We are a consumer electronics brand and sell to people who want a first camera drone: teenagers, families, holidaymakers. They carry it in a jacket pocket or day bag, fly it in a living room or a calm garden, and watch its picture on a phone. We need a folding camera quadcopter, made for us under contract.

Beginners can't hold a drone still, so it must keep its place by itself, indoors too, and notice a wall on any side. They must see which way it faces. The pilot points the camera from the horizon to the ground in flight. Arms open and close by hand and stay open in the air. Owners change a broken blade with a small screwdriver, and swap the battery without tools. The battery charges from any USB-C phone charger. It must be possible to switch the drone off even if its software hangs.

| Need | Target or limit |
|---|---|
| Volume | 100,000 a year |
| Folded size, blades on | 150 × 120 × 80 mm at most |
| Take-off mass | 180 g at most |
| Full thrust | 0.65 N from each rotor |
| Mixed flight | 12 minutes, at a mean draw of 17 W |
| Camera view | level to straight down, within 2 s |
| Range of control and picture | 50 m in the open |
| Obstacle warning | front, rear and both sides |
| Battery safety | IEC 62133-2 and UN 38.3 |
| Use | dry, 0 to 40 °C |
| Cost ex works, without handset | 35 US dollars |

---

**Thrust, charge and rotor size**

Mixed flight fixes the energy: 17 W for 0.2 h is 3.4 Wh. Two small pouch cells in parallel give 1100 mAh at 3.7 V, or 4.07 Wh, so the flight uses 84%. Two cells in series would halve the current, but then a 5 V charger needs a boost stage and balancing. One voltage level needs only a linear charger, which suits the price. The cost is current: four motors at 4 A and 0.8 A for the rest make 16.8 A. I put two 10 A blades on each pole of the battery plug, so it bears 20 A. With a protection that opens at 25 A, a fault of 20 to 25 A could overheat the plug and start a fire. So the pack's protection measures the current over 2 mΩ, true to 1%, and opens at 37 mV, true to 2 mV. That is 35 / 2.02 = 17.3 A at the least and 39 / 1.98 = 19.7 A at the most: below what the plug bears, and above the 16.8 A. Both margins are thin: the 20 A counts on paired blades sharing evenly, the 16.8 A on my 0.8 A. The plug's heat at 19.7 A and the peak current have to be measured before release; a hot plug needs bigger blades.

I carry 147 g as the specified mass, but my estimates for the parts, with this pack, add up to about 155 g. I size on the higher figure: 1.52 N, or 0.38 N a rotor. Full thrust is then 2.6 / 1.52 = 1.7 times the weight.

Large, slow rotors need less power. At 134 mm I estimate 3.5 A for the motors in a hover, 13 W, and 0.5 A for the electronics. Ideal power goes with the inverse of the diameter, so 100 mm rotors would take 17.4 W, and 19 W with the electronics, before any manoeuvre. They lose.

The motor is a bought 1503 outrunner of 2750 rpm per volt, driving its blades directly. It gives 3.5 mN m per ampere: 7 mN m continuously and 14 at the peak. Hover takes about 1.4 A in the winding, 4.9 mN m. Torque rises with thrust, so 0.65 N needs 4.9 × 0.65 / 0.38 = 8.4 mN m. That is within the peak but above the continuous rating, so full thrust is for short bursts.

**Four arms in a pocket**

The motors stand 174 mm apart across and 151 mm along, which leaves 17 mm between front and rear discs. The front arms measure 79 mm from hinge to motor and the rear ones 76.5 mm, but the hinges are only 67 mm apart along the body. At one level the folded arms would collide. Side by side, an arm would have to pass the other's motor cup, (19 + 10) / 2 = 14.5 mm further out on each flank, and the folded width would go from 105 to 134 mm. So I stack them: the front arms lie 23.5 mm higher, fold rearward through 118° and pass over the rear ones, which fold forward through 114°. The underside of a front arm is at 32.2 mm and the rear blades reach about 31.6 mm. That leaves some 0.6 mm, but the play on its screw lets a blade tilt by more than that, so it may touch the front arm. The layers must move 2 mm further apart, or the rear arms need a rest that holds the blades down; neither is drawn yet. The front legs reach the floor and would strike an open rear arm, so the user must lay the blades back and fold the rear arms before the front.

Each arm is an open ABS channel, 10 mm wide with 1 mm walls. It draws straight off its core, and the three motor leads lie inside under a screwed cover. Thrust bends the front root by 0.65 × 79 = 51 N mm. The plain channel there has a section modulus of about 18 mm³, so 3 MPa; at the hub's worst corner I estimate 5.5 MPa, still to be tested. The front arms end in hollow legs. The tail stands on two feet under the body, so the rear arms need none.

The hinges are vertical, so thrust doesn't fold an arm, but the motor's reaction does: 0.014 N m at the peak. A screw lock would hold more but is slow. I use a stainless leaf whose nose drops into a notch 3° past each stop, so it keeps pressing the arm against the stop. It should let go at about 0.035 N m, 2.5 times the reaction. An ear on the lower shell carries the stop of each open rear arm out to 11 mm from the hinge, so a knock at the motor is multiplied by 7. A squeezed O-ring takes the rattle out of each hub.

**The nose and the pack balance each other**

The pack slides into a tunnel in the tail, the camera hangs under the nose, and the obstacle sensor sits on top of it. About the rotors' centre the pack, with its cells at the rear, gives some 33 g × 28 mm = 920 g mm rearward; sensor and camera give 7 × 37 + 9 × 58 = 780 forward. The difference shifts the balance by 140 / 155 = 0.9 mm.

For the view I weigh a stabilised gimbal against one tilt axis. The gimbal needs more motors, sensing and control, and the price decides against it. A 1.7 g servo rides in the camera barrel and turns it against the left cheek. Even with the 9 g assembly 5 mm out of balance, the axis needs 0.44 mN m, and the servo is rated at 8. The right trunnion is hollow for its wires; the camera's flat lead goes straight back into the body. The tilted bezel comes down to 3.2 mm above the floor and the belly cover stands at 2.4 mm, so the cover takes a hard landing.

Four distance sensors would cost more than four infrared emitters flashed in turn under one receiver. The latter tell which side is blocked, but not how far away. A camera looking down and a barometer are meant to hold the position; flights indoors and out must show how well. Two white lamps show the nose.

**Moulds, boards and leads**

At 100,000 a year the plastic pieces are injection moulded. Shells, arms and camera are ABS, the battery case flame-retardant ABS, the blades glass-filled nylon for stiffness, the lamp grilles plain nylon, which fills their 0.62 mm bars. Windows are acrylic. Moulding asks for even walls, about 1.1 mm in the shells, and for draft. The lower shell needs one slide for the tunnel. I make use of its taper: the pack enters loosely and has 0.2 mm of play at home. A fin stops a pack that is upside down.

The main board carries all four motor bridges, which is cheaper than four separate controllers. The motors are sensorless. Their leads pass through the hubs with slack for the fold. A second board streams the picture, a third runs the obstacle sensor, and the charger is in the pack, with a USB-C socket. With 5.1 kΩ from each CC contact to ground, any USB-C phone charger should give it 5 V; that is still to be tried. Each radio has a 31 mm quarter-wave wire inside the plastic shell. Holding the power button for two seconds opens a switch in the cell's minus lead, without firmware. But if the software hangs in the air, a hand would have to go in among turning blades to reach it, and could be cut. So the main board also carries a watchdog circuit, which waits for a pulse from each pass of the flight program. If none comes for 0.1 s, it cuts all four motor bridges, and they stay off until the drone has been switched off and on again; the drone then drops.

Assembly builds up from the lower shell: camera, belly cover with the video board, arms, springs pushed into their forks, main board, lamps, then the top shell with the obstacle sensor, screwed from below. Blades and pack go on last, and those are what the owner changes: one screw a blade, one latch for the pack.

**Against the brief**

- Volume: not shown yet. If a moulding cycle takes 30 s, one cavity makes 100,000 pieces in 833 h. Pieces needed 400,000 times, such as each hand of blade, take 3,333 h or more cavities. Assembly, with 52 screws a drone, has yet to be timed.
- Folded size: met, about 131 × 105 × 68 mm with the blades splayed, against 150 × 120 × 80.
- Mass: met, at the specified 147 g and at my sum of 155 g; the limit is 180 g.
- Thrust: to be tested on a stand. The motor's torque suffices for bursts.
- Mixed flight: 3.4 of 4.07 Wh on paper; to be tested, above all at 0 °C and with an aged pack.
- Camera view: met, 90° at 60° a second is 1.5 s of the 2 s allowed.
- Range: to be tested.
- Obstacle warning: all four sides have an emitter; detection is to be tested.
- Battery safety: to be tested. The charger stops outside 0 to 45 °C.
- Dry use, 0 to 40 °C: to be tested. Nothing is sealed, and the belly is slotted.
- Cost: not costed; parts and labour must be priced against the 35 dollars before release. The single tilt axis, the shared motor board, the one receiver and the linear charger serve it.

The weak spots are mine. Charging at 0.3 A takes 1.1 / 0.3 = 3.7 h or more. The picture isn't stabilised, and with the power off only gear friction holds the tilt. The blades' trailing edges are 0.5 mm thick so that they mould, which costs some efficiency. And folding has a fixed order, with little room between the two layers.

design.py (build123d, millimetres) builds the pieces and their assembly, and ends with product, the parts list, where each made piece names the folder of its shop programs. Its other words: bodies: what moves as one, the first standing still; joins: how the copies of a body hold; joints: a tree, each at 0 in the pose drawn; after: joints that move first; holds_by: the pair that keeps a setting, or hand, or load; flexible: thin and springy; stops: copies that meet at the end of a range; followers: pushed along until they touch; cables: drawn only; order: each copy with the way it comes from, and how far; show: about six seconds of the product at work; comes_out: pulls right out; limbs: a latch, tab or flap that bends as part of its piece; yearly: how many are made in a year; spec: the ratings, loads, sizes and flows of such a product; drives: what moves each axis; tools: tool points with their payload; balances: it walks, flies, swims or balances. Part 1 of 3:

FILE: design.py
"""Folding camera quadcopter. The nose points to -y, and the drone's own left side is +x."""

import math
from functools import cache
from typing import NamedTuple

from build123d import *


WALL, RIB, DRAFT, LEAD_IN = 1.1, 1.2, 1, 0.35
PLAY = 0.2  # between pieces that move on each other
SHUT_OFF, CORNER_R = 3.2, 0.55  # the lean of a notch on which the mould's halves shut, and the round between wall and floor
ON_BASE = (Align.CENTER, Align.CENTER, Align.MIN)
HANGING = (Align.CENTER, Align.CENTER, Align.MAX)
LEFT, RIGHT = 1, -1
SIDES = (LEFT, RIGHT)


class Screw(NamedTuple):
    d: float
    head_d: float
    head_h: float
    pilot: float
    clear: float
    boss: float


SHELL_SCREW = Screw(1.7, 3.2, 1.4, 1.35, 1.9, 3.8)
SMALL_SCREW = Screw(1.4, 2.7, 1.15, 1.1, 1.6, 3.2)
SHORT, LONG, HINGE_SCREW_L, LONGEST = 6, 8, 9, 14  # lengths of shell screws
MOTOR_SCREW = Screw(1.6, 3.2, 1.3, 1.6, 1.8, 3.4)  # ISO 7045


class Arm(NamedTuple):
    x: float  # the left hinge
    y: float
    top: float  # height of the side walls' upper edge
    angle: float  # of the open left arm, from +x
    length: float  # hinge to motor
    step: float  # motor to the roof's end
    ramp: float  # motor to where the full depth ends
    notch: float  # motor to the notch
    hand: int  # 1 if the left arm lies on the +y side of its hinge


FRONT = Arm(21.7, -30.6, 42.5, -32, 79, 61, 59.5, 21.5, -1)
REAR = Arm(21.1, 36.5, 19, 28, 76.5, 59.5, 50.5, 19, 1)
CORNERS = {"front left": (FRONT, LEFT), "front right": (FRONT, RIGHT), "rear left": (REAR, LEFT), "rear right": (REAR, RIGHT)}
STOP_GAP = 0.16  # takes up the draft between an arm and its stops
FOLDED = 86  # a folded arm's angle from the cross axis

# Arms: x from the hinge to the motor, z = 0 at the walls' upper edge
ARM_W, ARM_DEPTH = 10, 10.3
ARM_OFFSET, ARM_WALL = 3.5, 1  # the arm runs beside its hinge
RIDGE_H, RIDGE_FROM_MIDDLE, STEP_SKEW = 2.7, 1.7, 3
TONGUE_DEPTH, RAMP_RUN = 6.2, 4
NOTCH_L, NOTCH_TOP, NOTCH_R = 21, -6, 2
HUB_D, HUB_ROOM_D, SLEEVE_D, PIVOT_D, PIVOT_SPLIT = 12, 9, 6.1, 3.8, -2.2
RING_CORD, RING_ROOM = 1, 0.8
WIRE_SLOT = (190, 226)  # degrees round the hub; it faces the body at half the fold
DEEP_WEBS, SHALLOW_WEBS, SHALLOW_DEPTH = (62, 112, 155), (262, 318), 2.4  # degrees round the hub; the leads pass under the shallow ones
SPINE_T, SPINE_KNEE, LEAD_LANE = 1.4, 11, 0.6  # the spine runs from the sleeve to a knee in the arm's middle, and the leads lie beside it
STOP_EAR = [(2.6, -0.5), (11, -0.5), (11, 1.5), (2.6, 4.4)]  # behind an open rear arm: along it, and from its stop face
STOP_EAR_SIDE = [(2, -9.2), (4.6, -9.2), (11.2, -6.6), (11.2, -3.8), (5.7, 0.2), (2, 0.2)]  # along the arm, and from its top
DETENT_R, DETENT_DEPTH, PAST_STOP = 1.6, 0.55, 3  # a notch lies past each stop, so that the spring holds the arm against it
CUP_D, CUP_TOP, MOTOR_SEAT, CUP_BLEND = 19, 0.2, -1.8, 2.5
OUTLET_W, OUTLET_FROM, OUTLET_TO = 3.8, 3.9, 5.9  # for the motor's leads, from its axis
PILOT_RIBS, PILOT_H = (62, 130, 230, 298), 1.4  # degrees round the motor's base
LEG_TOP = [(1.9, -6.2, 1.4), (6.9, -6.2, 2), (9.3, -1.5, 5), (8.5, 3.4, 1.6), (1.9, 3.4, 1.4)]  # from the motor's axis
LEG_TIP = [(2.3, -5.8, 1.4), (5.5, -5.8, 1.4), (6.7, -3.3, 2), (6.3, -0.4, 1.4), (2.3, -0.4, 1.4)]
COVER_SCREWS, COVER_L, COVER_END = (17, 48), 68, 1.7  # from the motor's axis

# Detent springs: cantilevers of 4.5 N a mm, 5 N in a notch and 6.3 N on the hub's rim; they let go at 0.035 N m
LEAF_H, LEAF_T, LEAF_BEND, LEAF_VEE, LEAF_TIP = 5.8, 0.3, 1.2, 1.6, 3
LEAF_ROOT, LEAF_HEEL, LEAF_END = 10.6, 15, 17  # from the nose: the fork that it bends over, the fork that holds its tail, and its end
LEAF_SET, LEAF_FREE, LEAF_LIFT = 5, 6, 2.5  # degrees: the bend at its root as it sits, how much further that is formed, and its room to lift
LEAF_NOTCH_W, LEAF_NOTCH_DEPTH = 1.5, 1  # in both edges at the heel, so that one spring serves left and right
LEAF_FACE, LEAF_DROP = 6.75, 0.2  # from the hinge, with the nose on a notch's edge, and under the arm's top
FORK_BACK, FORK_SLOT = 1.8, 1
FORK_RAMP = (0.6, 1.6)  # wide and deep: it bends the spring as this is pushed in

# Motors: z = 0 on the seat
BELL_D, BELL_BOTTOM, BELL_TOP, BELL_PLATE = 18, 2.3, 9.8, 2.4
BELL_WINDOW_D, SPOKE_W, WIDE_SPOKE_W = 14.6, 2.2, 4.6
BASE_D, BASE_H, TUBE_D, TUBE_TOP, SPIGOT_H, MOTOR_PITCH = 15, 2, 5.6, 7, 0.8, 9.6
STATOR_D, STATOR_H, STATOR_Z, TEETH, POLES = 15, 3, 3.3, 9, 12
SHAFT_D, BEARING_D, BEARING_W = 1.5, 4, 1.2  # 681X bearings
ROTOR_ANGLE = {"front left": 62, "front right": 118, "rear left": 119, "rear right": 61}
BLADE_SWING = {"front left": (-6, -6), "front right": (-4, -6), "rear left": (2, 0), "rear right": (5, 1)}

# Blades: x from the pivot to the tip, z = 0 on the bell
PIVOT_PITCH, BOSS_D, BOSS_H, BLADE_PLAY = 10, 6.4, 4.3, 0.1
SHOULDER_D, SHOULDER_L = 2.3, 3.1
BLADE_HEAD_D, BLADE_HEAD_H = 3.8, 1
BLADE_ROWS = [  # x, leading edge y and z, trailing edge y and z, thickness
    (1, 2.5, 3.1, -2.5, 1, 1.5),
    (7, 5.2, 3.9, -4.6, 1, 1.3),
    (14, 6.5, 4.3, -7, 0.1, 1.2),
    (23, 6.7, 4.3, -8.4, -0.7, 1.1),
    (33, 6.1, 4.3, -8.6, -0.3, 1.05),
    (43, 5.3, 4.3, -7.9, 0.7, 1),
    (53, 4.1, 4.3, -5.8, 2.1, 1),
    (62, 2.5, 4.3, -3, 3.5, 0.95),
]
BLADE_LAND, CAMBER = 0.5, 0.035  # the trailing edge ends in the least land that a mould fills
AEROFOIL = [(0, 0), (0.06, 0.5), (0.18, 0.85), (0.45, 1), (0.7, 1), (0.88, 0.94), (0.97, 0.7), (1, 0)]  # share of the chord from the trailing edge, and of the thickness
BLADE_LIMITS = (-128.5, 125)  # where an anticlockwise blade meets its fellow
BLADE_SPLAY = 16  # of stowed blades, away from the body

# Body. Outlines are (x, y, corner radius) for the left half, from front to rear.
NOSE_Z, DECK_Z, SEAM_Z = 37.8, 36, 19.2
FLOOR_Z = 8.7
SEAM = [(-63, NOSE_Z), (-50, DECK_Z), (-9, DECK_Z), (-2, 27), (19, SEAM_Z)]  # (y, z) where the two shells meet
DECK = [(0, -82.6, 38.5), (24.7, -64, 0), (28.3, -24.2, 2), (26.6, -18.2, 2), (17, -8.6, 0)]
DECK_LEAN = 1.5
CHIN_RUN, CHIN_LAND, CHIN_WALL = 2.9, 0.4, 1.75  # the bevel under the nose, its upright edge, and its wall along the level
# Crowns: y, z along the middle, and the radius across. The panel's stands over the shell's in front, and sinks under it behind the module.
CROWN = [(-76, 46.1, 130), (-52, 48.3, 115), (-26, 48.7, 84), (2, 47.6, 80), (28, 46.2, 65), (56, 41.4, 65)]
PANEL_CROWN = [(-68, 48.8, 130), (-46, 50, 120), (-24, 49.1, 96), (-4, 47.1, 88), (18, 45.5, 80)]
RAISED_PANEL, RAISED_FOOT = [(0, -64.4, 38), (17.4, -57.2, 3.6), (16.4, -12, 0)], 47.3  # at the height of its foot
SUNK_PANEL, SUNK_RIM = [(16.6, -30, 0), (14.7, 13.4, 2.6)], 46  # at the height of its rim
PANEL_LEAN = 42
GROOVE, GROOVE_W, GROOVE_DEPTH = [(13.5, -10), (12.3, 9.5)], 0.7, 0.25  # the ends of a groove along each side of the sunk panel
HULL = [(-26, 21, 20.4, 45.4), (-13, 20.7, 20.1, 45), (0, 19.8, 19, 44.7), (12, 18.7, 17.6, 44.4), (28, 17.2, 15.6, 43.9), (42, 15.7, 14, 42.4), (56, 14.6, 13.2, 39.8)]  # y, half width at the seam and at the edge, the edge's height
HULL_EDGE, HULL_SLOPE = 3, 24
TAIL_END = [([(17.5, 46, 7), (12.6, 52.8, 5)], 14), ([(17.5, 42, 7), (11.4, 50.6, 5)], 30), ([(17.5, 34, 7), (10.5, 41.2, 5)], 49)]  # outlines that round the tail off, and their heights
RECESS_W, RECESS_FROM, RECESS_TO, RECESS_TOP, RECESS_DEPTH = 17.4, 15.5, 28.5, 46.9, 2.7
LUG = [(26.7, 27.2, 1.5), (27.1, 39, 4), (23.9, 45.3, 4), (14.6, 52.3, 2)]
SHOULDER = [(17.6, 6, 0), (19.6, 20.7, 9), *LUG]
SHOULDER_EDGE, SHOULDER_TOP, SHOULDER_LEAN = 22.8, 25, 6
COVE, COVE_R, COVE_RISE = [(5, 20.6, 3.4), (56, 13.2, 1.7)], 4, 55  # y, x and width of the blend between shoulder and hull
TUB = [(17.4, -42, 3), (18.2, -6, 40), (18, 19.3, 4), *LUG]  # at the seam's height
TUB_LEAN = 3.5
VENT_Y, VENT_W, VENT_BOTTOM = -0.5, 1.6, 18
FOOT_X, FOOT_Y, FOOT_L, FOOT_W = 11, 43, 8, 2.4
NOSE_SCREW, LINTEL_X = (20.6, -53), 23
STOP_SCREW, TAIL_SCREW = (9.2, 10.8), (1.8, 10.8)  # they tie the front and rear stops to both shells; in the open arm's frame
PLATE_RIB_Y, PLATE_RIB_X, PLATE_RIB_H = 6.6, 15, 2  # before and behind the camera
BOARD_SCREWS = [(s * 9, y) for y in (-36, -10.5) for s in SIDES]  # they also hold the belly cover
BUTTON_Y, BUTTON_D, BUTTON_TOP = -5.5, 9, 47.5
BUTTON_SEAT, BUTTON_TRAVEL, BUTTON_FLOAT = 44, 0.25, 0.5  # the float keeps the shell from pressing the switch
BUTTON_LEAD_IN, BUTTON_GRIP = 0.5, 0.06  # of its hole in the shell, and its press on the switch's stem

# Lamps: from the middle of the face, the nose behind it
LAMP_X, LAMP_Y, LAMP_Z = 19.2, -71.1, 41.3
LAMP_L = 7.4
LAMP_FACE = [(-3.7, -3.1, 1.2), (4.1, -3.5, 1.6), (4.2, 2.7, 1), (-5.4, 2.7, 0.7)]
LAMP_BACK = [(-4, -3.25, 1.2), (4.8, -3.65, 1.6), (4.9, 3.4, 1), (-5.9, 3.7, 0.7)]
GRILLE = [(-3.2, -2.1, 0.6), (3.3, -2.1, 0.6), (3.5, 2, 0.5), (-4.5, 2, 0.3)]
GRILLE_BARS, BAR_PITCH, BAR_X, BAR_W, BAR_T, BAR_SUNK = 4, 1.5, -0.2, 0.62, 0.62, 0.15
TONGUE_W, TONGUE_UNDER, LAMP_DRAFT = 4.2, -3.1, 0.6  # the housing's tongue, which runs into the nose
HOLDER_W, HOLDER_L, HOLDER_FLOOR, HOLDER_TOP = 5.7, 8.4, -1.4, 1.9
LAMP_SCREW = 13.4  # behind the face; it clamps holder and tongue to the lower shell
LED_D, LED_L, LED_FLANGE_D, LEAD_X, LEAD_W, LEAD_L = 3, 5.2, 3.8, 1.25, 0.5, 1.4

# Camera: the barrel's z is the line of sight, x the tilt axis
TILT_Y, TILT_Z = -58.3, 19.1  # in a hard landing the belly cover meets the floor before the tilted bezel
BARREL_W, BARREL_H, BARREL_CHAMFER, BARREL_NECK, BARREL_FACE, SNOUT_D = 19.2, 18.4, 3.9, 9.6, 11.2, 15.8
BARREL_BACK, HUMP_H, HUMP_L = 5, 8.5, 11.5
BARREL_SCREWS, BARREL_PEGS = ([(s * 5.4, s * t * 6) for s in SIDES] for t in SIDES)
PEG_D, PEG_H = 1.4, 1.5  # locating pegs
FLEX_W, FLEX_T, FLEX_GAP = 6, 0.15, 1  # the nose camera's flat lead, and its slot in the barrel
FLEX_WINDOW = (6.5, -36, 12.4)  # its way into the lower shell: half width, rear edge and top
BEZEL_D, BEZEL_H, BEZEL_LIP, BEZEL_MOUTH = 17.4, 2.1, 14.4, 16.4
LENS_PLATE_D, LENS_PLATE_T, WINDOW_D, WINDOW_T = 15.2, 1.1, 3.8, 1.3
GATE_FLAT, WINDOW_FLANGE, CAMERA_SET_BACK = 0.45, 1.2, 2.8  # a flat gives a gate's stub room
CHEEK_X, CHEEK_T, CAP_T, CHEEK_R, NECK_W = 10.4, 5.2, 1.3, 8.9, 12.8
CHEEK_SCREW_Y, CHEEK_SCREW_Z = 3.9, 2.6
TRUNNION_D, CABLE_BORE, CABLE_SLOT = {LEFT: 5.8, RIGHT: 7}, 5, (3.6, 4.6)  # the plugs go through
INSET_L, INSET_W, INSET_H, INSET_Y, INSET_FLOOR, INSET_SLOPE = 5.4, 3.1, 2.1, 5.2, 5.2, 24
SERVO_L, SERVO_T, SERVO_FROM, SERVO_TO, SPLINE_D, SPLINE_FLATS = 13.4, 6.2, -5.8, 5.2, 3, 2.2
SENSOR_W, SENSOR_H, LENS_D, LENS_H = 8, 3, 5.6, 1.6

# Obstacle module: from the middle of its face
MODULE_Y, MODULE_Z = -54, 59
MODULE_ROWS = [(0, 26, 11.6), (22, 26.4, 12.2), (34, 22.4, 11.4)]  # y, width, height
MODULE_STEP, RIM_W = 0.35, 0.8  # the flanks step in behind the ports
PANEL = [(1, 6.8, 5.7), (33.3, 5.9, 7.2)]  # y, half width, top
PANEL_GROOVE = [(2.5, 7.4, 5.8), (21, 7, 5.7), (31, 6.7, 5.5)]  # y, x and z of its bottom
NECK = [(7.8, 7, 4), (7.8, 32.4, 4)]
PAD_Z, PAD_UNDER = 50.4, 47.8  # the top shell's seat for the module
PORT_Y, PORT_D, PORT_OUT = 21.6, 5.6, 0.7
PORT_RIB_W, PORT_RIB_L = 1.6, 3.4  # a rib in each shell cradles the emitter, to this depth from the mouth
DOME_Y, DOME_D, DOME_SEAT = 20.7, 5.4, 4.4
RECEIVER_Z, RECEIVER_PITCH, HOOD_D = 2.3, 1.27, 6.4
FACE_Y, FACE_T, MODULE_WALL = 1, 1.2, 1.4
FACE_GATE = 11.5  # the flat for its gate, behind the rim
MODULE_SCREWS = [(4.9, 11.4), (-4.9, 28.4)]
MODULE_PEGS, SENSE_PEGS = [(-3.6, 10.2), (3.6, 28.4)], [(s * 5.4, 6.3) for s in SIDES]  # into the top shell, and through the board
MODULE_CABLE_Y, MODULE_CABLE_HOLE = 14.8, 6  # the plug goes through
RECEIVER_PADS = [(k * RECEIVER_PITCH, DOME_Y) for k in (-1, 0, 1)]
MODULE_PADS = [(0.8 * x, MODULE_CABLE_Y + 0.8 * y) for x, y in ((-1, -1), (-1, 1), (1, 1), (1, -1))]

# Battery. Its sizes are those at its nose; pack and tunnel widen toward the tail, so that the pack enters loosely and is snug at home.
PACK_W, PACK_H, PACK_L, PACK_Y, PACK_Z, PACK_WALL = 22.8, 17.8, 58.8, -6, 10.5, 1
PACK_PLAY, PACK_TAPER, PACK_LEAD_IN = 0.2, 0.6, 0.6
TUNNEL_WALL, TUNNEL_ROOF, TUNNEL_END, TUNNEL_FLARE = 1.1, 1.35, 42, 0.25
KEY_X, KEY_W, KEY_H, KEY_L = 5.5, 1.2, 2.2, 12  # a fin on the lid, which keeps the pack from going in upside down
CELL_W, CELL_L, CELL_T, CELL_Y, PROTECTION_H = 20, 40, 14, 17.3, 4.4
LATCH_W, LATCH_ROOT, BARB_Y, BARB_H = 15, 38, 54.8, 1
LATCH_ANGLE, GRIP_H, SCOOP_W, SCOOP_Y = 4.4, 4, 17, 44
PLUG_W, PLUG_H, PLUG_L, PLUG_GAP, PIN_PITCH, PIN_Z = 11.4, 4.6, 6, 0.3, 2.54, 14.4
CONTACT_T, CONTACT_H, FUNNEL = 0.6, 2.2, 0.55  # the plug's blades, and the socket's lead-in round each
EAR_X, EAR_Y, EAR_T = 7.8, 1.3, 1.2  # the socket's ears
USB_W, CHARGE_Z, CHARGE_T = 9.4, 7.7, 0.8  # the opening for a USB-C socket, and its board
CHARGE_OUTLINE = [(5.7, 1.3, 0.6), (5.7, 4.2, 0.6), (9.9, 4.2, 0.6), (9.9, 15.2, 0.6)]
CHARGE_REST, CHARGE_LAMP, CHARGE_PADS = (8.6, 5.8), (-7, 8.6), [(7.2, 9.6 + 2 * k) for k in range(3)]

# Boards and belly
MAIN_Z, MAIN_T, MAIN_RESTS, MAIN_KEEPER_Y = 32.4, 1, (0, 17), 35
MAIN_OUTLINE = [(12.2, -38.8, 1.5), (12.2, -18.4, 1), (15.4, -18.4, 1), (15.4, 14, 2), (12.2, 19, 2), (12.2, 37, 1.5)]
PHASE_PITCH = 5.1
PHASE_PADS = {FRONT: [(10.6, -31 + PHASE_PITCH * k) for k in range(3)], REAR: [(10.6, 33 - PHASE_PITCH * k) for k in range(3)]}
PLUG_TAILS = [((k - 1.5) * PIN_PITCH, -11.4) for k in range(4)]
PHASE_HOLE, TAIL_HOLE, BOARD_HOLE, LEAD_HOLE, SENSE_PEG_HOLE = 0.9, 1.2, 2, 0.6, 1.5
MAIN_PLUGS = {"left lamp": (3.1, -35.6), "right lamp": (-3.1, -35.6), "servo": (-11, -15.4), "module": (10.8, -4.2), "video": (10.8, -15.4)}
PLUG_TOP = 2.9
MAIN_AERIAL, BARO_AT = (13.4, 11), (0, 10)
AERIAL_D, AERIAL_RISE, AERIAL_RUN = 0.8, 7, 24  # a quarter wave at 2.4 GHz
SWITCH_W, SWITCH_H, PLUNGER_D, PLUNGER_TOP = 6, 3.5, 3.5, 13
VIDEO_Z, VIDEO_T, VIDEO_OUTLINE = 5.6, 0.8, [(12.4, -38.8, 1.5), (12.4, 1, 1.5)]
VIDEO_PLUGS = {"nose camera": (0, -29), "down camera": (0, -4.4), "main": (7.9, -17.2)}
FLEX_MOUTH = 4.4  # from the middle of a flex socket
VIDEO_AERIAL = (-10.4, -16.4)
SENSE_Z, SENSE_T, SENSE_OUTLINE = -4.2, 0.8, [(7.6, 4.4, 1.5), (7.6, 26, 3), (6.6, 31.2, 1.5)]
BELLY, BELLY_Z, BELLY_LEAN = [(14.6, -41, 3), (14.6, 16, 4)], 2.4, 8
BELLY_SEAT = VIDEO_Z - 1.2  # under its screws' heads
BELLY_SLOTS, BELLY_SLOT_W, BELLY_SLOT_PITCH, BELLY_SLOT_Y, BELLY_SLOT_L = 7, 1.3, 2.8, -23.2, 18
DOWN_CAMERA_Y, FLOOR_OPENING = 9.4, (12, -32.5, -14)
FOAM_W, FOAM_T = 6, 3
WIRE_D = 0.8

# The net on each contact, from pin 1 at -x, and the colour of the wire that goes to it; boards and cables are both made from this
PINOUTS = {
    "battery": [("VBAT", "red"), ("VBAT", "red"), ("CELL_MINUS", "black"), ("CELL_MINUS", "black")],
    "charger": [("CELL_PLUS", "red"), ("GND", "black"), ("THERMISTOR", "white")],
    "servo": [("GND", "brown"), ("VBAT", "red"), ("SERVO", "orange")],
    "left lamp": [("LEFT_LAMP", "red"), ("LAMP_RETURN", "black")],
    "right lamp": [("RIGHT_LAMP", "red"), ("LAMP_RETURN", "black")],
    "video": [("VBAT", "red"), ("GND", "black"), ("TO_VIDEO", "white"), ("FROM_VIDEO", "green")],
    "module": [("+3V0", "red"), ("GND", "black"), ("SCAN", "white"), ("OBSTACLE", "green")],
}


# ---------------------------------------------------------------- Ways to draw

def tan(angle):
    return math.tan(math.radians(angle))


def polar(radius, angle):
    return radius * math.cos(math.radians(angle)), radius * math.sin(math.radians(angle))


def both_sides(half):
    """A whole outline from its left half."""
    return [*half, *[(-x, y, r) for x, y, r in reversed(half) if x]]


def outline(corners, plane, inset=0.0):
    """A closed wire through anticlockwise corners (x, y, radius), moved in by inset."""
    spots, turns = [Vector(c[0], c[1]) for c in corners], []
    for k, spot in enumerate(spots):
        come, go = (spot - spots[k - 1]).normalized(), (spots[(k + 1) % len(spots)] - spot).normalized()
        bend = math.atan2(come.cross(go).Z, come.dot(go))
        inward = Vector(0, 0, 1).cross(come + go).normalized()
        spot, sense = spot + inward * (inset / math.cos(bend / 2)), math.copysign(1, bend)
        radius = corners[k][2] and max(corners[k][2] - sense * inset, 0.2)
        run = radius * math.tan(abs(bend) / 2)
        turns.append((spot - come * run, spot + inward * (sense * radius * (1 / math.cos(bend / 2) - 1)), spot + go * run))
    edges = []
    for k, (start, middle, end) in enumerate(turns):
        edges += [Edge.make_three_point_arc(start, middle, end)] if corners[k][2] else []
        edges.append(Edge.make_line(end, turns[(k + 1) % len(turns)][0]))
    return plane * Wire(edges)


def level(z):
    return Plane.XY.offset(z)


def across(y):
    """The plane of a cross section: its x is the body's x, its y is up."""
    return Plane.XZ.offset(-y)


def tapered(corners, z0, z1, inset0=0.0, inset1=0.0):
    """A solid from one outline at two heights."""
    return Solid.make_loft([outline(corners, level(z0), inset0), outline(corners, level(z1), inset1)], ruled=True)


def rectangle(x0, x1, y0, y1, radius=0):
    (x0, x1), (y0, y1) = sorted((x0, x1)), sorted((y0, y1))
    return [(x0, y0, radius), (x1, y0, radius), (x1, y1, radius), (x0, y1, radius)]


def block(x0, x1, y0, y1, z0, z1, mode=Mode.ADD):
    add(tapered(rectangle(x0, x1, y0, y1), z0, z1), mode=mode)


def rib(x0, x1, y0, y1, root, tip, mode=Mode.ADD, radius=0):
    """A drafted rib or pocket, with these sizes at its tip."""
    add(tapered(rectangle(x0, x1, y0, y1, radius), root, tip, -abs(tip - root) * tan(DRAFT)), mode=mode)


def post(at, root, tip, d, mode=Mode.ADD):
    """A drafted boss or cored hole, d across at its tip."""
    with Locations(Plane((*at, root), z_dir=(0, 0, tip - root))):
        Cone(d / 2 + abs(tip - root) * tan(DRAFT), d / 2, abs(tip - root), align=ON_BASE, mode=mode)


def pin(at, z0, z1, d, mode=Mode.ADD):
    """A plain cylinder or hole."""
    with Locations((*at, min(z0, z1))):
        Cylinder(d / 2, abs(z1 - z0), align=ON_BASE, mode=mode)


def spigot(at, root, tip, d):
    """A drafted boss with a lead-in at its tip."""
    neck = tip - math.copysign(LEAD_IN, tip - root)
    post(at, root, neck, d)
    with Locations(Plane((*at, neck), z_dir=(0, 0, tip - root))):
        Cone(d / 2, d / 2 - LEAD_IN, LEAD_IN, align=ON_BASE)


def pilot_hole(at, mouth, tip):
    """A cored hole for a shell screw whose point comes to tip; it narrows toward its end, a millimetre further."""
    neck = tip - math.copysign(0.6, tip - mouth)
    pin(at, mouth, neck, SHELL_SCREW.pilot, Mode.SUBTRACT)
    with Locations(Plane((*at, neck), z_dir=(0, 0, tip - mouth))):
        Cone(SHELL_SCREW.pilot / 2, SHELL_SCREW.pilot / 3, 1.6, align=ON_BASE, mode=Mode.SUBTRACT)


def web(start, end, root, tip, thickness):
    """A drafted rib from one place to another."""
    run = Vector(end) - Vector(start)
    upright = tapered(rectangle(0, run.length, -thickness / 2, thickness / 2), root, tip, -abs(tip - root) * tan(DRAFT))
    add(Pos(*start) * Rot(0, 0, math.degrees(math.atan2(run.Y, run.X))) * upright)


def side_profile(points, half_width, middle=0.0):
    """A solid across x from (y, z) points."""
    return Solid.extrude(Face(Wire.make_polygon([(middle - half_width, y, z) for y, z in points])), (2 * half_width, 0, 0))


def long_profile(corners, half_width):
    """A solid across y from (x, z, radius) corners."""
    return Solid.extrude(Face(outline(corners, across(-half_width))), (0, 2 * half_width, 0))


def coved(room):
    """A hollow with the edges of its floor rounded."""
    return room.fillet(CORNER_R, room.faces().sort_by(Axis.Z)[0].edges())


def mirrored(shape, plane):
    with BuildPart() as other:
        add(shape)
        mirror(about=plane, mode=Mode.REPLACE)
    return other.part


# ---------------------------------------------------------------- Where the links stand

def hinge_place(arm, side, fold=0):
    angle = arm.angle - arm.hand * fold
    return Pos(side * arm.x, arm.y, arm.top) * Rot(0, 0, 90 - side * (90 - angle))


def fold_range(arm):
    return FOLDED + abs(arm.angle)


def on_arm(arm, side, x, y, z=0.0, fold=0):
    """A point of an arm, whichever its hand, in the body's frame."""
    return (hinge_place(arm, side, fold) * Pos(x, y * arm.hand * side, z)).position


def beside_arm(arm, side, x0, x1, y0, y1):
    """A rectangle of the open arm's frame, as an outline in the body's."""
    return [(*tuple(on_arm(arm, side, x, y))[:2], 0) for x, y, _ in rectangle(x0, x1, y0, y1)][::arm.hand * side]


def cup_place(arm, side):
    return hinge_place(arm, side) * Pos(arm.length, ARM_OFFSET * arm.hand * side)


def motor_place(corner):
    return cup_place(*CORNERS[corner]) * Pos(0, 0, MOTOR_SEAT)


def bell_place(corner):
    return Pos(motor_place(corner).position) * Rot(0, 0, ROTOR_ANGLE[corner])


def blade_place(corner, k):
    return bell_place(corner) * Rot(0, 0, 180 * k) * Pos(PIVOT_PITCH / 2, 0, BELL_TOP) * Rot(0, 0, BLADE_SWING[corner][k])


def cheek_place(side):
    return Plane((side * CHEEK_X, TILT_Y, TILT_Z), x_dir=(0, side, 0), z_dir=(side, 0, 0)).location


def inset_plane(side):
    """The floor of a cheek's oval pocket, in the cheek's frame."""
    return Plane((-side * INSET_FLOOR, INSET_Y, CHEEK_T / 2), x_dir=(0, 0, side), z_dir=(-side, 0, 0))


def lamp_place(side):
    return Pos(side * LAMP_X, LAMP_Y, LAMP_Z)


def leaf_place(arm, side):
    """The right springs lie upside down."""
    return Pos(side * (arm.x - LEAF_FACE), arm.y, arm.top - LEAF_DROP - LEAF_H / 2) * Rot(0, 90 - 90 * side, 0)


def port_planes():
    """The mouths of the module's left, right and rear ports."""
    reach = MODULE_ROWS[1][1] / 2 + PORT_OUT
    sides = [Plane((s * reach, PORT_Y, 0), x_dir=(0, s, 0), z_dir=(s, 0, 0)) for s in SIDES]
    return [*sides, Plane((0, MODULE_ROWS[-1][0] + PORT_OUT, 0), x_dir=(-1, 0, 0), z_dir=(0, 1, 0))]


BARREL = Pos(0, TILT_Y, TILT_Z) * Rot(90, 0, 0)
MODULE = Pos(0, MODULE_Y, MODULE_Z)
PACK = Pos(0, PACK_Y, PACK_Z)
UPSIDE_DOWN = Rot(180, 0, 0)
PLATE_Z = DECK_Z - WALL
BOARD_TOP = MAIN_Z + MAIN_T
LID_Z, SOCKET_Z = PACK_H - WALL, PIN_Z - PLUG_H / 2
HINGE_SEAT = PLATE_Z - FRONT.top  # under a hinge screw's head, from the arm's top
STOP_FACE = ARM_OFFSET + ARM_W / 2 + STOP_GAP  # of the open arm, from its hinge
NOSE_SCREWS = [at for s in SIDES for at in ((s * NOSE_SCREW[0], NOSE_SCREW[1]), tuple(on_arm(FRONT, s, *STOP_SCREW))[:2])]
TAIL_SCREWS = [tuple(on_arm(REAR, s, *TAIL_SCREW))[:2] for s in SIDES]


# ---------------------------------------------------------------- Body

@cache
def below_seam():
    return side_profile([(-120, -30), (100, -30), (100, SEAM_Z), *reversed(SEAM), (-120, NOSE_Z)], 70)


def hull_section(y, low, high, edge, inset):
    """Its edges round over into a pitched roof, which the crown cuts off."""
    foot = low + (low - high) * (SEAM_Z - FLOOR_Z) / (edge - SEAM_Z)
    return outline(both_sides([(foot, FLOOR_Z, 0), (high, edge, HULL_EDGE), (0, edge + high * tan(HULL_SLOPE), 0)]), across(y), inset)


def under_crown(rows, inset):
    sections, half = [], 34
    for y, z, radius in rows:
        top, edge = z - inset, z - inset - half**2 / (2 * radius)
        arc = Edge.make_three_point_arc((half, y, edge), (0, y, top), (-half, y, edge))
        sections.append(Wire([arc, *Wire.make_polygon([(-half, y, edge), (-half, y, 0), (half, y, 0), (half, y, edge)], close=False).edges()]))
    return Solid.make_loft(sections)


def panel_flanks(half, z, under, over, inset, sense=1):
    """A panel's leaning step, through its outline at z. sense is 1 for a raised panel, and -1 for a sunk one."""
    lean, wall = tan(PANEL_LEAN), inset * math.hypot(1, tan(PANEL_LEAN))
    return tapered(both_sides(half), z - under, z + over, sense * (wall - under * lean), sense * (wall + over * lean))


def groove(side, inset):
    (x0, y0), (x1, y1) = GROOVE
    plan = [(side * (x + s * GROOVE_W / 2), y, GROOVE_W / 3) for x, y, s in ((x0, y0, -side), (x0, y0, side), (x1, y1, side), (x1, y1, -side))]
    return tapered(plan, SUNK_RIM - 4, SUNK_RIM + 2, -inset, -inset - 0.3) - under_crown(PANEL_CROWN, inset + GROOVE_DEPTH)


def shoulder_roof(y, cove_x, width, inset):
    """It falls outward, and curves up into the hull's side."""
    cove_z = SHOULDER_TOP - (cove_x + 1 - 15) * (SHOULDER_TOP - SHOULDER_EDGE + 1) / 16
    half = [(31, 0, 0), (31, SHOULDER_EDGE - 1, 0), (cove_x + 1, cove_z, COVE_R), (cove_x + 1 - width, cove_z + width * tan(COVE_RISE), 0)]
    return outline(both_sides(half), across(y), inset)


@cache
def upper_skin(inset):
    """The top shell's form, inset under its surface; it runs on below the seam."""
    with BuildPart() as skin:
        # Narrow hull with a rounded tail, and the wide nose, under one crown
        add(Solid.make_loft([hull_section(*row, inset) for row in HULL]))
        wide = [(30, -80, 0), (30, 30, 0)]
        add(Solid.make_loft([outline(both_sides([*wide, *tail]), level(z), inset) for tail, z in TAIL_END]), mode=Mode.INTERSECT)
        under, over = 3, 16
        add(tapered(both_sides(DECK), DECK_Z - under, DECK_Z + over, inset - under * tan(DECK_LEAN), inset + over * tan(DECK_LEAN)))
        add(under_crown(CROWN, inset), mode=Mode.INTERSECT)
        # The panel's step runs round its front and dies out along its sides; behind the module the panel sinks to a cross step
        panel = under_crown(PANEL_CROWN, inset)
        add(panel_flanks(RAISED_PANEL, RAISED_FOOT, 1.6 + inset, 3, inset) & panel)
        add(panel_flanks(SUNK_PANEL, SUNK_RIM, 3, 4, inset, -1) - panel, mode=Mode.SUBTRACT)
        add([groove(side, inset) for side in SIDES], mode=Mode.SUBTRACT)
        # Seat for the module
        add(tapered([(x, y + MODULE_Y, r) for x, y, r in both_sides(NECK)], PAD_Z - 4, PAD_Z - inset, inset - 0.8, inset - 0.2))
        # Ramped recess in the tail
        top, floor = RECESS_TOP + 1, RECESS_TOP - RECESS_DEPTH - inset
        pocket = tapered(rectangle(-RECESS_W / 2, RECESS_W / 2, RECESS_FROM - 1, RECESS_TO, 1.6), floor - 1, top, 0.4 - inset, -0.4 - inset)
        add(pocket & side_profile([(RECESS_FROM, floor + RECESS_DEPTH + 0.1), (RECESS_TO + 3, floor - 0.6), (RECESS_TO + 3, top), (RECESS_FROM, top)], RECESS_W), mode=Mode.SUBTRACT)
        # Shoulders over the rear hinges
        lean = tan(SHOULDER_LEAN)
        roof = Solid.make_loft([shoulder_roof(*row, inset) for row in COVE], ruled=True)
        add(tapered(both_sides(SHOULDER), SEAM_Z - 3, SEAM_Z + 12, inset - 3 * lean, inset + 12 * lean) & roof)
    return skin.part


def tub(inset, corners=TUB):
    """The lower shell's form, inset under its surface; it runs on above the seam."""
    lean, floor, top = tan(TUB_LEAN), FLOOR_Z + inset, DECK_Z + 1
    return tapered(both_sides(corners), floor, top, inset + (SEAM_Z - floor) * lean, inset - (top - SEAM_Z) * lean)


@cache
def tub_room():
    return coved(tub(WALL, [(x, y, max(r, 2.5)) for x, y, r in TUB]))


def nose_floor(z, inset):
    """The lower shell's plate under the wide nose, from z up. Its front edge is bevelled back from the seam."""
    edge = NOSE_Z - CHIN_LAND

    def section(height):
        front = [(x, y + CHIN_RUN * max(edge - height, 0) / (edge - PLATE_Z), r) for x, y, r in DECK[:2]]
        return outline(both_sides([*front, *DECK[2:-1], (18, -9.5, 0)]), level(height), inset + (NOSE_Z - height) * tan(2 * SHUT_OFF))
    return Solid.make_loft([section(height) for height in (z, edge, NOSE_Z + 0.2)], ruled=True)


def cheek_fences(side, end):
    """Under the plate, they nest a corner of a cheek's top and keep it on its trunnion."""
    outer, edge = side * (CHEEK_X + CHEEK_T + CAP_T + 0.4), TILT_Y + end * (NECK_W / 2 + 0.4)
    plans = rectangle(side * (CHEEK_X + 1), outer + side, edge, edge + end), rectangle(outer, outer + side, edge - end * 4, edge + end)
    return [tapered(plan, DECK_Z + 0.8, PLATE_Z - 1.2, -0.4) for plan in plans]


def flex_window():
    """In the front wall and floor, behind the camera. It is open to the belly cover, so that the flat lead is laid in."""
    half, rear, top = FLEX_WINDOW
    return tapered(rectangle(-half, half, TUB[0][1] - 1, rear), FLOOR_Z - 1, top, (FLOOR_Z - 1 - top) * tan(SHUT_OFF))


def arm_window(arm, side, z0, z1):
    """The room that an arm's tongue sweeps. Its two edges are the arm's stops."""
    outer, inner, shut = STOP_FACE, ARM_OFFSET - ARM_W / 2 - STOP_GAP, fold_range(arm)
    points = [on_arm(arm, side, 0, 0), on_arm(arm, side, 0, outer), on_arm(arm, side, 32, outer), on_arm(arm, side, 45, 0, fold=shut / 2),
              on_arm(arm, side, 32, inner, fold=shut), on_arm(arm, side, 10, inner, fold=shut), on_arm(arm, side, 2.5, -HUB_D / 2, fold=shut)]
    corners = [(p.X, p.Y, 0) for p in points][::-arm.hand * side]
    return tapered(corners, z0, z1, -abs(z1 - z0) * tan(SHUT_OFF))


def lamp_notch(side, inset=0.0):
    half, low, top = HOLDER_W / 2 + 0.1, DECK_Z - 1, LAMP_Z + HOLDER_TOP + PLAY
    return tapered(rectangle(side * LAMP_X - half, side * LAMP_X + half, LAMP_Y - 1, LAMP_Y + HOLDER_L + 2), low, top, inset + (low - top) * tan(SHUT_OFF), inset)


def lamp_sill(side):
    """It fills the top shell's notch under a lamp, and a groove in it aligns the lamp's tongue."""
    low, top = NOSE_Z - 0.1, LAMP_Z + GRILLE[0][1] - PLAY
    wall = tapered(both_sides(DECK), low, top, 0.3, 0.33) - tapered(both_sides(DECK), low, top, 0.3 + RIB, 0.27 + RIB)
    channel = tapered(rectangle(side * LAMP_X - TONGUE_W / 2, side * LAMP_X + TONGUE_W / 2, LAMP_Y, LAMP_Y + LAMP_SCREW), LAMP_Z + TONGUE_UNDER, top + 1, -0.02, -0.08)
    return (wall & lamp_notch(side, 0.1)) - channel


def pack_form(y0, y1, more=0.0, under=None):
    """The pack's tapering form from y0 to y1 along it, larger by more and with round edges."""
    def section(y):
        spread = y * tan(PACK_TAPER)
        half, low = PACK_W / 2 + spread + more, -spread - (more if under is None else under)
        return outline(rectangle(-half, half, low, PACK_H + spread + more, CORNER_R), across(y))
    return Solid.make_loft([section(y0), section(y1)], ruled=True)


def key_channel(y0, y1, more):
    """The way of the pack's fin along the tunnel's roof."""
    def section(y):
        half = KEY_W / 2 + y * tan(PACK_TAPER) + more
        return outline([(KEY_X - half - 0.1, PACK_H - 1, 0), (KEY_X + half + 0.1, PACK_H - 1, 0), *[(KEY_X + s * half, PACK_H + KEY_H + half - KEY_W / 2, 0) for s in SIDES]], across(y))
    return Solid.make_loft([section(y0), section(y1)], ruled=True)


@cache
def tunnel_room(end):
    """Inside the battery's tunnel, to end along the pack; the roof's rear edge is flared."""
    edge = TUNNEL_END - PACK_Y
    half, roof = PACK_W / 2 + PACK_PLAY + edge * tan(PACK_TAPER), PACK_H + PACK_PLAY + edge * tan(PACK_TAPER)
    flare = side_profile([(edge - 2, roof - 0.5), (end, roof - 0.5), (end, roof + 2 * TUNNEL_FLARE), (edge, roof + TUNNEL_FLARE), (edge - 2, roof - TUNNEL_FLARE)], half - 0.3)
    return PACK * (pack_form(0, end, PACK_PLAY, 0.05) + key_channel(0, end, PACK_PLAY + 0.1) + flare)


def tunnel():
    """The tunnel's outside: closed under the main board, and open-topped from there to the mouth."""
    floor, top, wall, edge = FLOOR_Z + WALL - 0.2, PACK_Z + PACK_H + 3, PACK_PLAY + TUNNEL_WALL, TUNNEL_END - PACK_Y
    nose, tail = PACK_W / 2 + wall, PACK_W / 2 + wall + PACK_L * tan(PACK_TAPER)
    walls = tapered(both_sides([(nose, PACK_Y - RIB, 0), (tail, PACK_Y + PACK_L, 0)]), floor, top, (floor - top + 2) * tan(DRAFT), 2 * tan(DRAFT))
    roof = PACK_Z + PACK_H + PACK_PLAY + TUNNEL_ROOF
    under_roof = side_profile([(PACK_Y - 3, 0), (70, 0), (70, SEAM_Z), (TUNNEL_END + 0.1, SEAM_Z), (TUNNEL_END, roof + edge * tan(PACK_TAPER)), (PACK_Y - 3, roof)], 20)
    return (walls & under_roof & tub(WALL / 2)) + PACK * key_channel(0.1 - RIB, edge - 0.1, wall + 0.1)


def plug_window():
    """In the tunnel's end wall and roof: the plug comes down into it with the main board."""
    half, front = PLUG_W / 2 + PACK_PLAY, PACK_Y - RIB - 0.8
    in_wall = tapered(rectangle(-half, half, front, PACK_Y), PACK_Z + SOCKET_Z - PACK_PLAY, MAIN_Z, 0, -0.2)
    return in_wall + tapered(rectangle(-EAR_X, EAR_X, front, PACK_Y + PLUG_L - 1), PACK_Z + PACK_H, MAIN_Z, 0, -0.1)


def battery_mouth():
    """In the top shell's tail, with a notch for the pack's fin."""
    end, low = LUG[-1][1], SEAM_Z - 1
    spread = (end - PACK_Y - 2) * tan(PACK_TAPER) + PACK_PLAY
    top, half, fin = PACK_Z + PACK_H + spread, PACK_W / 2 + spread, KEY_W / 2 + spread + 0.1
    mouth = tapered(rectangle(-half, half, end - 6, end + 4), low, top, (low - top) * tan(DRAFT))
    return mouth + tapered(rectangle(KEY_X - fin, KEY_X + fin, end - 6, end + 4), top - 1, top + KEY_H, -0.1)


def finger_scoop():
    """A notch in the floor, where a fingertip gets behind the pack's lip."""
    return tapered(rectangle(-SCOOP_W / 2, SCOOP_W / 2, SCOOP_Y, SCOOP_Y + 16, 2), FLOOR_Z - 1, PACK_Z)


def stop_ear(side):
    """It carries a rear arm's stop out along the arm."""
    plan = [(*tuple(on_arm(REAR, side, x, STOP_FACE + y))[:2], 0) for x, y in STOP_EAR][::side]
    return tapered(plan, FLOOR_Z, SEAM_Z + 1, (SEAM_Z + 1 - FLOOR_Z) * tan(DRAFT)) & hinge_place(REAR, side) * long_profile([(x, z, 0) for x, z in STOP_EAR_SIDE], 20)


def forks(arm):
    """The two forks of a left detent spring: y, the x of the slot's inner side, and the height of its floor.
    The spring's back bears on the inner prong of the first, and its face on the outer prong of the second."""
    face, low = arm.x - LEAF_FACE, arm.top - LEAF_DROP - LEAF_H
    heel = face + (LEAF_HEEL + RIB / 2 - LEAF_ROOT) * tan(LEAF_SET)
    return [(arm.y - LEAF_ROOT, face - LEAF_T, low), (arm.y - LEAF_HEEL, heel - FORK_SLOT, low + LEAF_NOTCH_DEPTH)]


def top_notches():
    """Openings in the top shell's rim."""
    windows = [arm_window(FRONT, s, DECK_Z - 1, FRONT.top + PLAY) for s in SIDES]
    return [*windows, *[lamp_notch(s) for s in SIDES]]


def rear_windows():
    return [arm_window(REAR, s, SEAM_Z + 1, REAR.top - TONGUE_DEPTH - 0.3) for s in SIDES]


def vents():
    return [tapered(rectangle(s * 16, s * 22, VENT_Y - VENT_W / 2, VENT_Y + VENT_W / 2), DECK_Z, VENT_BOTTOM, -0.2) for s in SIDES]

def make_top_shell():
    roof = 52
    with BuildPart() as inside:
        for arm, side in CORNERS.values():
            post((side * arm.x, arm.y), arm.top + 8, arm.top + RING_ROOM, SLEEVE_D - 0.2)
        for at in NOSE_SCREWS:
            post(at, roof, DECK_Z, SHELL_SCREW.boss)
        for at in TAIL_SCREWS:
            post(at, SHOULDER_TOP, SEAM_Z, SHELL_SCREW.boss)
        for side in SIDES:
            # Webs tie the foremost boss to the wall, and join the front arm's stop to its hinge and to its screw
            web((side * NOSE_SCREW[0], NOSE_SCREW[1]), (side * 30, NOSE_SCREW[1]), roof, NOSE_Z, 0.9)
            rib(side * LINTEL_X, side * 30, NOSE_SCREWS[1][1], FRONT.y, roof, FRONT.top + RING_ROOM)
            add(tapered(beside_arm(FRONT, side, STOP_SCREW[0] - 3, STOP_SCREW[0] + 5, STOP_FACE + 0.15, STOP_SCREW[1]), roof, DECK_Z, -(roof - DECK_Z) * tan(DRAFT)))
        # Ribs that keep the detent springs in their forks
        for arm, side in CORNERS.values():
            for y, slot, _ in forks(arm):
                rib(side * (slot - 0.2), side * (slot + 3.4), y - RIB / 2, y + RIB / 2, roof, arm.top - LEAF_DROP + PLAY)
        # An upright catch for the battery's latch
        catch = PACK_Y + BARB_Y + PLAY
        rib(-LATCH_W / 2, KEY_X - 2, catch, catch + 3, roof, PACK_Z + PACK_H + PLAY + PACK_L * tan(PACK_TAPER))
        for x, y in MODULE_SCREWS:
            post((x, y + MODULE_Y), roof, PAD_UNDER, SHELL_SCREW.boss + 1)
        post((0, BUTTON_Y), roof, BUTTON_SEAT + BUTTON_FLOAT, BUTTON_D + 3)
        # A tube carries the barometer's foam, and a rib keeps the main board's tail down
        post(BARO_AT, roof, BOARD_TOP + FOAM_T, FOAM_W - 0.4)
        post(BARO_AT, BOARD_TOP + FOAM_T, roof, FOAM_W - 3, Mode.SUBTRACT)
        rib(-2, 2, MAIN_KEEPER_Y - 0.5, MAIN_KEEPER_Y + 0.5, roof, BOARD_TOP + 0.1)
        add(upper_skin(WALL / 2), mode=Mode.INTERSECT)
    with BuildPart() as shell:
        add(upper_skin(0))
        add(upper_skin(WALL), mode=Mode.SUBTRACT)
        add(below_seam(), mode=Mode.SUBTRACT)
        add([*top_notches(), battery_mouth()], mode=Mode.SUBTRACT)
        add(inside.part)
        # The hinge posts
        for arm, side in CORNERS.values():
            spigot((side * arm.x, arm.y), arm.top + 1, arm.top + PIVOT_SPLIT, PIVOT_D)
            pilot_hole((side * arm.x, arm.y), arm.top + PIVOT_SPLIT, arm.top + HINGE_SEAT + HINGE_SCREW_L)
        for at in NOSE_SCREWS:
            pilot_hole(at, DECK_Z, PLATE_Z + LONG)
        for at in TAIL_SCREWS:
            pilot_hole(at, SEAM_Z, FLOOR_Z + LONGEST - 0.4)
        for x, y in MODULE_SCREWS:
            pin((x, y + MODULE_Y), PAD_UNDER, roof, SHELL_SCREW.clear, Mode.SUBTRACT)
        pin((0, MODULE_Y + MODULE_CABLE_Y), PAD_UNDER - 2, roof, MODULE_CABLE_HOLE, Mode.SUBTRACT)
        for x, y in MODULE_PEGS:
            pin((x, y + MODULE_Y), PAD_UNDER - 1, roof, PEG_D + 0.1, Mode.SUBTRACT)
        post((0, BUTTON_Y), roof, BUTTON_SEAT - 1, BUTTON_D + 2 * PLAY, Mode.SUBTRACT)
        with Locations((0, BUTTON_Y, BUTTON_SEAT + BUTTON_FLOAT)):
            Cone(BUTTON_D / 2 + PLAY + BUTTON_LEAD_IN, BUTTON_D / 2, BUTTON_LEAD_IN + PLAY, align=ON_BASE, mode=Mode.SUBTRACT)
    return shell.part


def make_lower_shell():
    floor = FLOOR_Z + WALL
    with BuildPart() as wall_ribs:  # they carry the front forks and back the rear stops
        for side in SIDES:
            y, slot, _ = forks(FRONT)[0]
            rib(side * (slot - FORK_BACK - 0.1), side * 22, y - 4, y + 0.8, floor - 0.1, DECK_Z)
            add(tapered(beside_arm(REAR, side, TAIL_SCREW[0] - SHELL_SCREW.boss / 2, 9, STOP_FACE + 0.15, STOP_FACE + 4.4), floor - 0.1, SEAM_Z, -(SEAM_Z - floor) * tan(DRAFT)))
        add(tub(WALL / 2), mode=Mode.INTERSECT)
    with BuildPart() as shell:
        add([tub(0), nose_floor(PLATE_Z, 0)])
        add(below_seam(), mode=Mode.INTERSECT)
        add([fence for side in SIDES for end in SIDES for fence in cheek_fences(side, end)])
        add(nose_floor(DECK_Z, CHIN_WALL), mode=Mode.SUBTRACT)
        add([stop_ear(side) for side in SIDES])
        add(tub_room(), mode=Mode.SUBTRACT)
        add([*rear_windows(), *vents()], mode=Mode.SUBTRACT)
        add(flex_window(), mode=Mode.SUBTRACT)
        add(wall_ribs.part)
        # The battery's tunnel, with the window for the plug and the scoop for a finger
        add(tunnel())
        add([tunnel_room(PACK_L), plug_window(), finger_scoop()], mode=Mode.SUBTRACT)
        for side in SIDES:
            # Relief for the folded front arm, and feet
            block(side * 20.6, side * 26, FRONT.y + 15.4, -8, PLATE_Z - 0.05, DECK_Z, Mode.SUBTRACT)
            add(tapered(rectangle(side * FOOT_X - FOOT_W / 2, side * FOOT_X + FOOT_W / 2, FOOT_Y - FOOT_L / 2, FOOT_Y + FOOT_L / 2, 1), 0, FLOOR_Z, 0, -0.4))
            # A buttress for the tunnel's end wall, the main board's rests, and a key behind the front arm's stop
            x, y = BOARD_SCREWS[-2]
            web((side * x, y), (side * x, PACK_Y - RIB / 2), floor - 0.1, PACK_Z + PACK_H, 1)
            for y in MAIN_RESTS:
                rib(side * 9.4, side * 12, y - RIB / 2, y + RIB / 2, PACK_Z + PACK_H + PACK_PLAY + 0.6, MAIN_Z)
            key = STOP_SCREW[1] + SHELL_SCREW.boss / 2 + 0.1
            add(tapered(beside_arm(FRONT, side, STOP_SCREW[0] - 2.5, STOP_SCREW[0] + 1.5, key, key + 2.4), DECK_Z - 0.1, DECK_Z + 1.6))
            # Boss and sill for a lamp
            at, seat = (side * LAMP_X, LAMP_Y + LAMP_SCREW), LAMP_Z + TONGUE_UNDER
            post(at, DECK_Z - 0.1, seat, SMALL_SCREW.boss)
            pin(at, PLATE_Z, seat, SMALL_SCREW.pilot, Mode.SUBTRACT)
            add(lamp_sill(side))
            # The camera's ribs, screws and cables
            y = TILT_Y + side * PLATE_RIB_Y
            rib(-PLATE_RIB_X, PLATE_RIB_X, y - RIB / 2, y + RIB / 2, DECK_Z - 0.1, DECK_Z + PLATE_RIB_H)
            x = side * (CHEEK_X + CHEEK_SCREW_Z)
            for s in SIDES:
                pin((x, TILT_Y + s * CHEEK_SCREW_Y), PLATE_Z, DECK_Z, SMALL_SCREW.clear, Mode.SUBTRACT)
        with BuildSketch(level(PLATE_Z)), Locations((-CHEEK_X - CHEEK_SCREW_Z - 0.4, TILT_Y)):
            RectangleRounded(*CABLE_SLOT, 0.8)
        extrude(amount=WALL, mode=Mode.SUBTRACT)
        for at in NOSE_SCREWS:
            pin(at, PLATE_Z, DECK_Z, SHELL_SCREW.clear, Mode.SUBTRACT)
        # Lip inside the nose
        low, high = NOSE_Z - 0.8, NOSE_Z + 1.2
        lip = tapered(both_sides(DECK), low, high, WALL + PLAY, WALL + PLAY + 0.1) - tapered(both_sides(DECK), low, high, 2 * WALL + PLAY + 0.05, 2 * WALL + PLAY)
        add(lip & tapered(rectangle(-13, 13, -80, -60), low, high, -0.05))
        # Hinge seats, and the forks that hold the detent springs
        for arm, side in CORNERS.values():
            at, seat = (side * arm.x, arm.y), arm.top - TONGUE_DEPTH
            if arm is REAR:
                post(at, floor - 0.1, seat, HUB_D - 1.6)
                post(at, FLOOR_Z, arm.top + HINGE_SEAT, HUB_D - 1.6 - 2 * WALL, Mode.SUBTRACT)
            else:
                pin(at, DECK_Z - 0.1, seat, SLEEVE_D + 1)
            spigot(at, seat, arm.top + PIVOT_SPLIT, PIVOT_D)
            pin(at, arm.top + HINGE_SEAT, arm.top, SHELL_SCREW.clear, Mode.SUBTRACT)
            top = arm.top - LEAF_DROP
            for y, slot, bottom in forks(arm):
                rib(side * (slot - FORK_BACK), side * (slot + FORK_SLOT + RIB), y - RIB / 2, y + RIB / 2, (floor if arm is REAR else DECK_Z) - 0.1, top)
                rib(side * slot, side * (slot + FORK_SLOT), y - RIB, y + RIB, arm.top + 1, bottom, Mode.SUBTRACT)
            y, slot, _ = forks(arm)[0]
            ramp = [(side * (slot + 0.1), top - FORK_RAMP[1], 0), (side * (slot + 0.1), top + 0.1, 0), (side * (slot - FORK_RAMP[0]), top + 0.1, 0)]
            add(long_profile(ramp[::side], RIB).moved(Pos(0, y)), mode=Mode.SUBTRACT)
        for at in TAIL_SCREWS:
            post(at, FLOOR_Z, SEAM_Z, SHELL_SCREW.d + 0.1, Mode.SUBTRACT)
        # Posts: the main board on top, the video board and belly cover below
        for at in BOARD_SCREWS:
            post(at, floor - 0.1, MAIN_Z, SHELL_SCREW.boss - 0.2)
            post(at, FLOOR_Z + 0.1, VIDEO_Z + VIDEO_T, SHELL_SCREW.boss)
            pilot_hole(at, MAIN_Z, MAIN_Z + MAIN_T - SHORT)
            pilot_hole(at, VIDEO_Z + VIDEO_T, BELLY_SEAT + LONG)
        half, front, rear = FLOOR_OPENING
        add(tapered(rectangle(-half, half, front, rear, 2), FLOOR_Z - 1, floor + 1), mode=Mode.SUBTRACT)
    return shell.part


def belly_form(inset):
    low, high = BELLY_Z + inset, FLOOR_Z + inset
    return tapered(both_sides(BELLY), low, high, inset + (FLOOR_Z - low) * tan(BELLY_LEAN), inset - inset * tan(BELLY_LEAN))


def make_belly_cover():
    floor, half = BELLY_Z + WALL, SENSOR_W / 2 + 0.1
    with BuildPart() as cover:
        add(belly_form(0))
        add(belly_form(WALL), mode=Mode.SUBTRACT)
        for at in BOARD_SCREWS:
            post(at, floor - 0.1, VIDEO_Z, SHELL_SCREW.head_d + 2.4)
            post(at, BELLY_Z, BELLY_SEAT, SHELL_SCREW.head_d + 0.4, Mode.SUBTRACT)
            pin(at, BELLY_Z, VIDEO_Z, SHELL_SCREW.clear, Mode.SUBTRACT)
        # Pocket and port of the down camera
        for side in SIDES:
            rib(side * half, side * (half + RIB), DOWN_CAMERA_Y - half, DOWN_CAMERA_Y + half, floor - 0.1, floor + 2.8)
        block(-half - 0.5, half + 0.5, DOWN_CAMERA_Y - half + 0.1, DOWN_CAMERA_Y + half - 0.1, floor, floor + 1)
        pin((0, DOWN_CAMERA_Y), BELLY_Z, floor + 1, LENS_D + 0.2, Mode.SUBTRACT)
        with BuildSketch(level(BELLY_Z)), Locations((0, BELLY_SLOT_Y)), GridLocations(BELLY_SLOT_PITCH, 0, BELLY_SLOTS, 1):
            SlotOverall(BELLY_SLOT_L, BELLY_SLOT_W, rotation=90)
        extrude(amount=WALL, mode=Mode.SUBTRACT)
    return cover.part


def make_power_button():
    """z = 0 at the top of its flange."""
    under = BUTTON_TOP - BUTTON_SEAT - WALL
    with BuildPart() as button:
        post((0, 0), 0, BUTTON_TOP - BUTTON_SEAT, BUTTON_D)
        fillet(button.edges().sort_by(Axis.Z)[-1], 0.4)
        pin((0, 0), -1, 0, BUTTON_D + 2.4)
        post((0, 0), -1, under, BUTTON_D - 2 * WALL, Mode.SUBTRACT)
        # Four ribs grip the switch's stem
        for angle in range(0, 360, 90):
            web(polar(1.2, angle), polar(BUTTON_D / 2 - WALL / 2, angle), under + 0.1, -1, RIB)
        pin((0, 0), -1, under, PLUNGER_D - BUTTON_GRIP, Mode.SUBTRACT)
        with Locations((0, 0, -1)):
            Cone(PLUNGER_D / 2 + LEAD_IN, PLUNGER_D / 2 - LEAD_IN, 2 * LEAD_IN, align=ON_BASE, mode=Mode.SUBTRACT)
    return button.part


# ---------------------------------------------------------------- Lamps

def lamp_seat():
    """The nose that the left lamp's back is shaped to, in the lamp's frame. It is upright, so that the top shell lifts off past it."""
    return tapered(both_sides(DECK), DECK_Z - 3, DECK_Z + 16, -0.1, -0.1).moved(lamp_place(LEFT).inverse())


def lamp_opening(y0, y1, more=0.0):
    return Solid.make_loft([outline(GRILLE, across(y), -more - y * tan(LAMP_DRAFT)) for y in (y0, y1)], ruled=True)


def tongue_face():
    """The floor of a lamp's opening, which runs on as the top of its tongue."""
    return Plane((0, 0, GRILLE[0][1]), z_dir=(0, tan(LAMP_DRAFT), 1))


def make_left_lamp_housing():
    end = LAMP_SCREW + 2
    with BuildPart() as tongue:
        half = TONGUE_W / 2
        add(tapered([(-half, 1, 0), (half, 1, 0), (half - 0.2, end, 1), (0.2 - half, end, 1)], TONGUE_UNDER, 0))
        split(bisect_by=tongue_face(), keep=Keep.BOTTOM)
        pin((0, LAMP_SCREW), TONGUE_UNDER, 0, SMALL_SCREW.clear, Mode.SUBTRACT)
    with BuildPart() as housing:
        add(Solid.make_loft([outline(LAMP_FACE, across(0)), outline(LAMP_BACK, across(LAMP_L))], ruled=True))
        add([lamp_seat(), lamp_opening(-1, LAMP_L + 1)], mode=Mode.SUBTRACT)
        with BuildSketch(across(BAR_SUNK)), Locations((BAR_X, 0)), GridLocations(BAR_PITCH, 0, GRILLE_BARS, 1):
            Rectangle(BAR_W, 2 * LAMP_FACE[2][1] - 0.6)
        extrude(amount=-BAR_T)
        add(tongue.part)
    return housing.part


def make_right_lamp_housing():
    return mirrored(make_left_lamp_housing(), Plane.YZ)


def make_lamp_holder():
    """A tray on the housing's tongue, which carries the LED behind the grille. Its side walls run on to the screw in its tail."""
    half, wall, front, end = HOLDER_W / 2, 0.8, BAR_SUNK + BAR_T + 0.1, LAMP_SCREW + 2
    with BuildPart() as holder:
        add(tapered(rectangle(-half + 0.1, half - 0.1, front, end), TONGUE_UNDER, HOLDER_FLOOR))
        split(bisect_by=tongue_face(), keep=Keep.TOP)
        block(-LED_D / 2, LED_D / 2, HOLDER_L, HOLDER_L + 1.4, TONGUE_UNDER, HOLDER_FLOOR, Mode.SUBTRACT)
        for side in SIDES:
            rib(side * (half - wall - 0.06), side * (half - 0.16), front + 0.1, end - 0.1, HOLDER_FLOOR, HOLDER_TOP)
            rib(side * (LED_D / 2 + 0.05), side * (half - 0.5), HOLDER_L - 1.6, HOLDER_L - 0.1, HOLDER_FLOOR, HOLDER_TOP - 0.2)
        pin((0, LAMP_SCREW), TONGUE_UNDER, HOLDER_FLOOR, SMALL_SCREW.clear, Mode.SUBTRACT)
    return holder.part


def make_led():
    """A 3 mm lamp with its leads cut short; the flange stands on z = 0."""
    with BuildPart() as led:
        pin((0, 0), 0, 1, LED_FLANGE_D)
        pin((0, 0), 1, LED_L, LED_D)
        fillet(led.edges().sort_by(Axis.Z)[-1], LED_D / 2 - 0.1)
        for side in SIDES:
            pin((side * LEAD_X, 0), -LEAD_L, 0, LEAD_W)
    return led.part
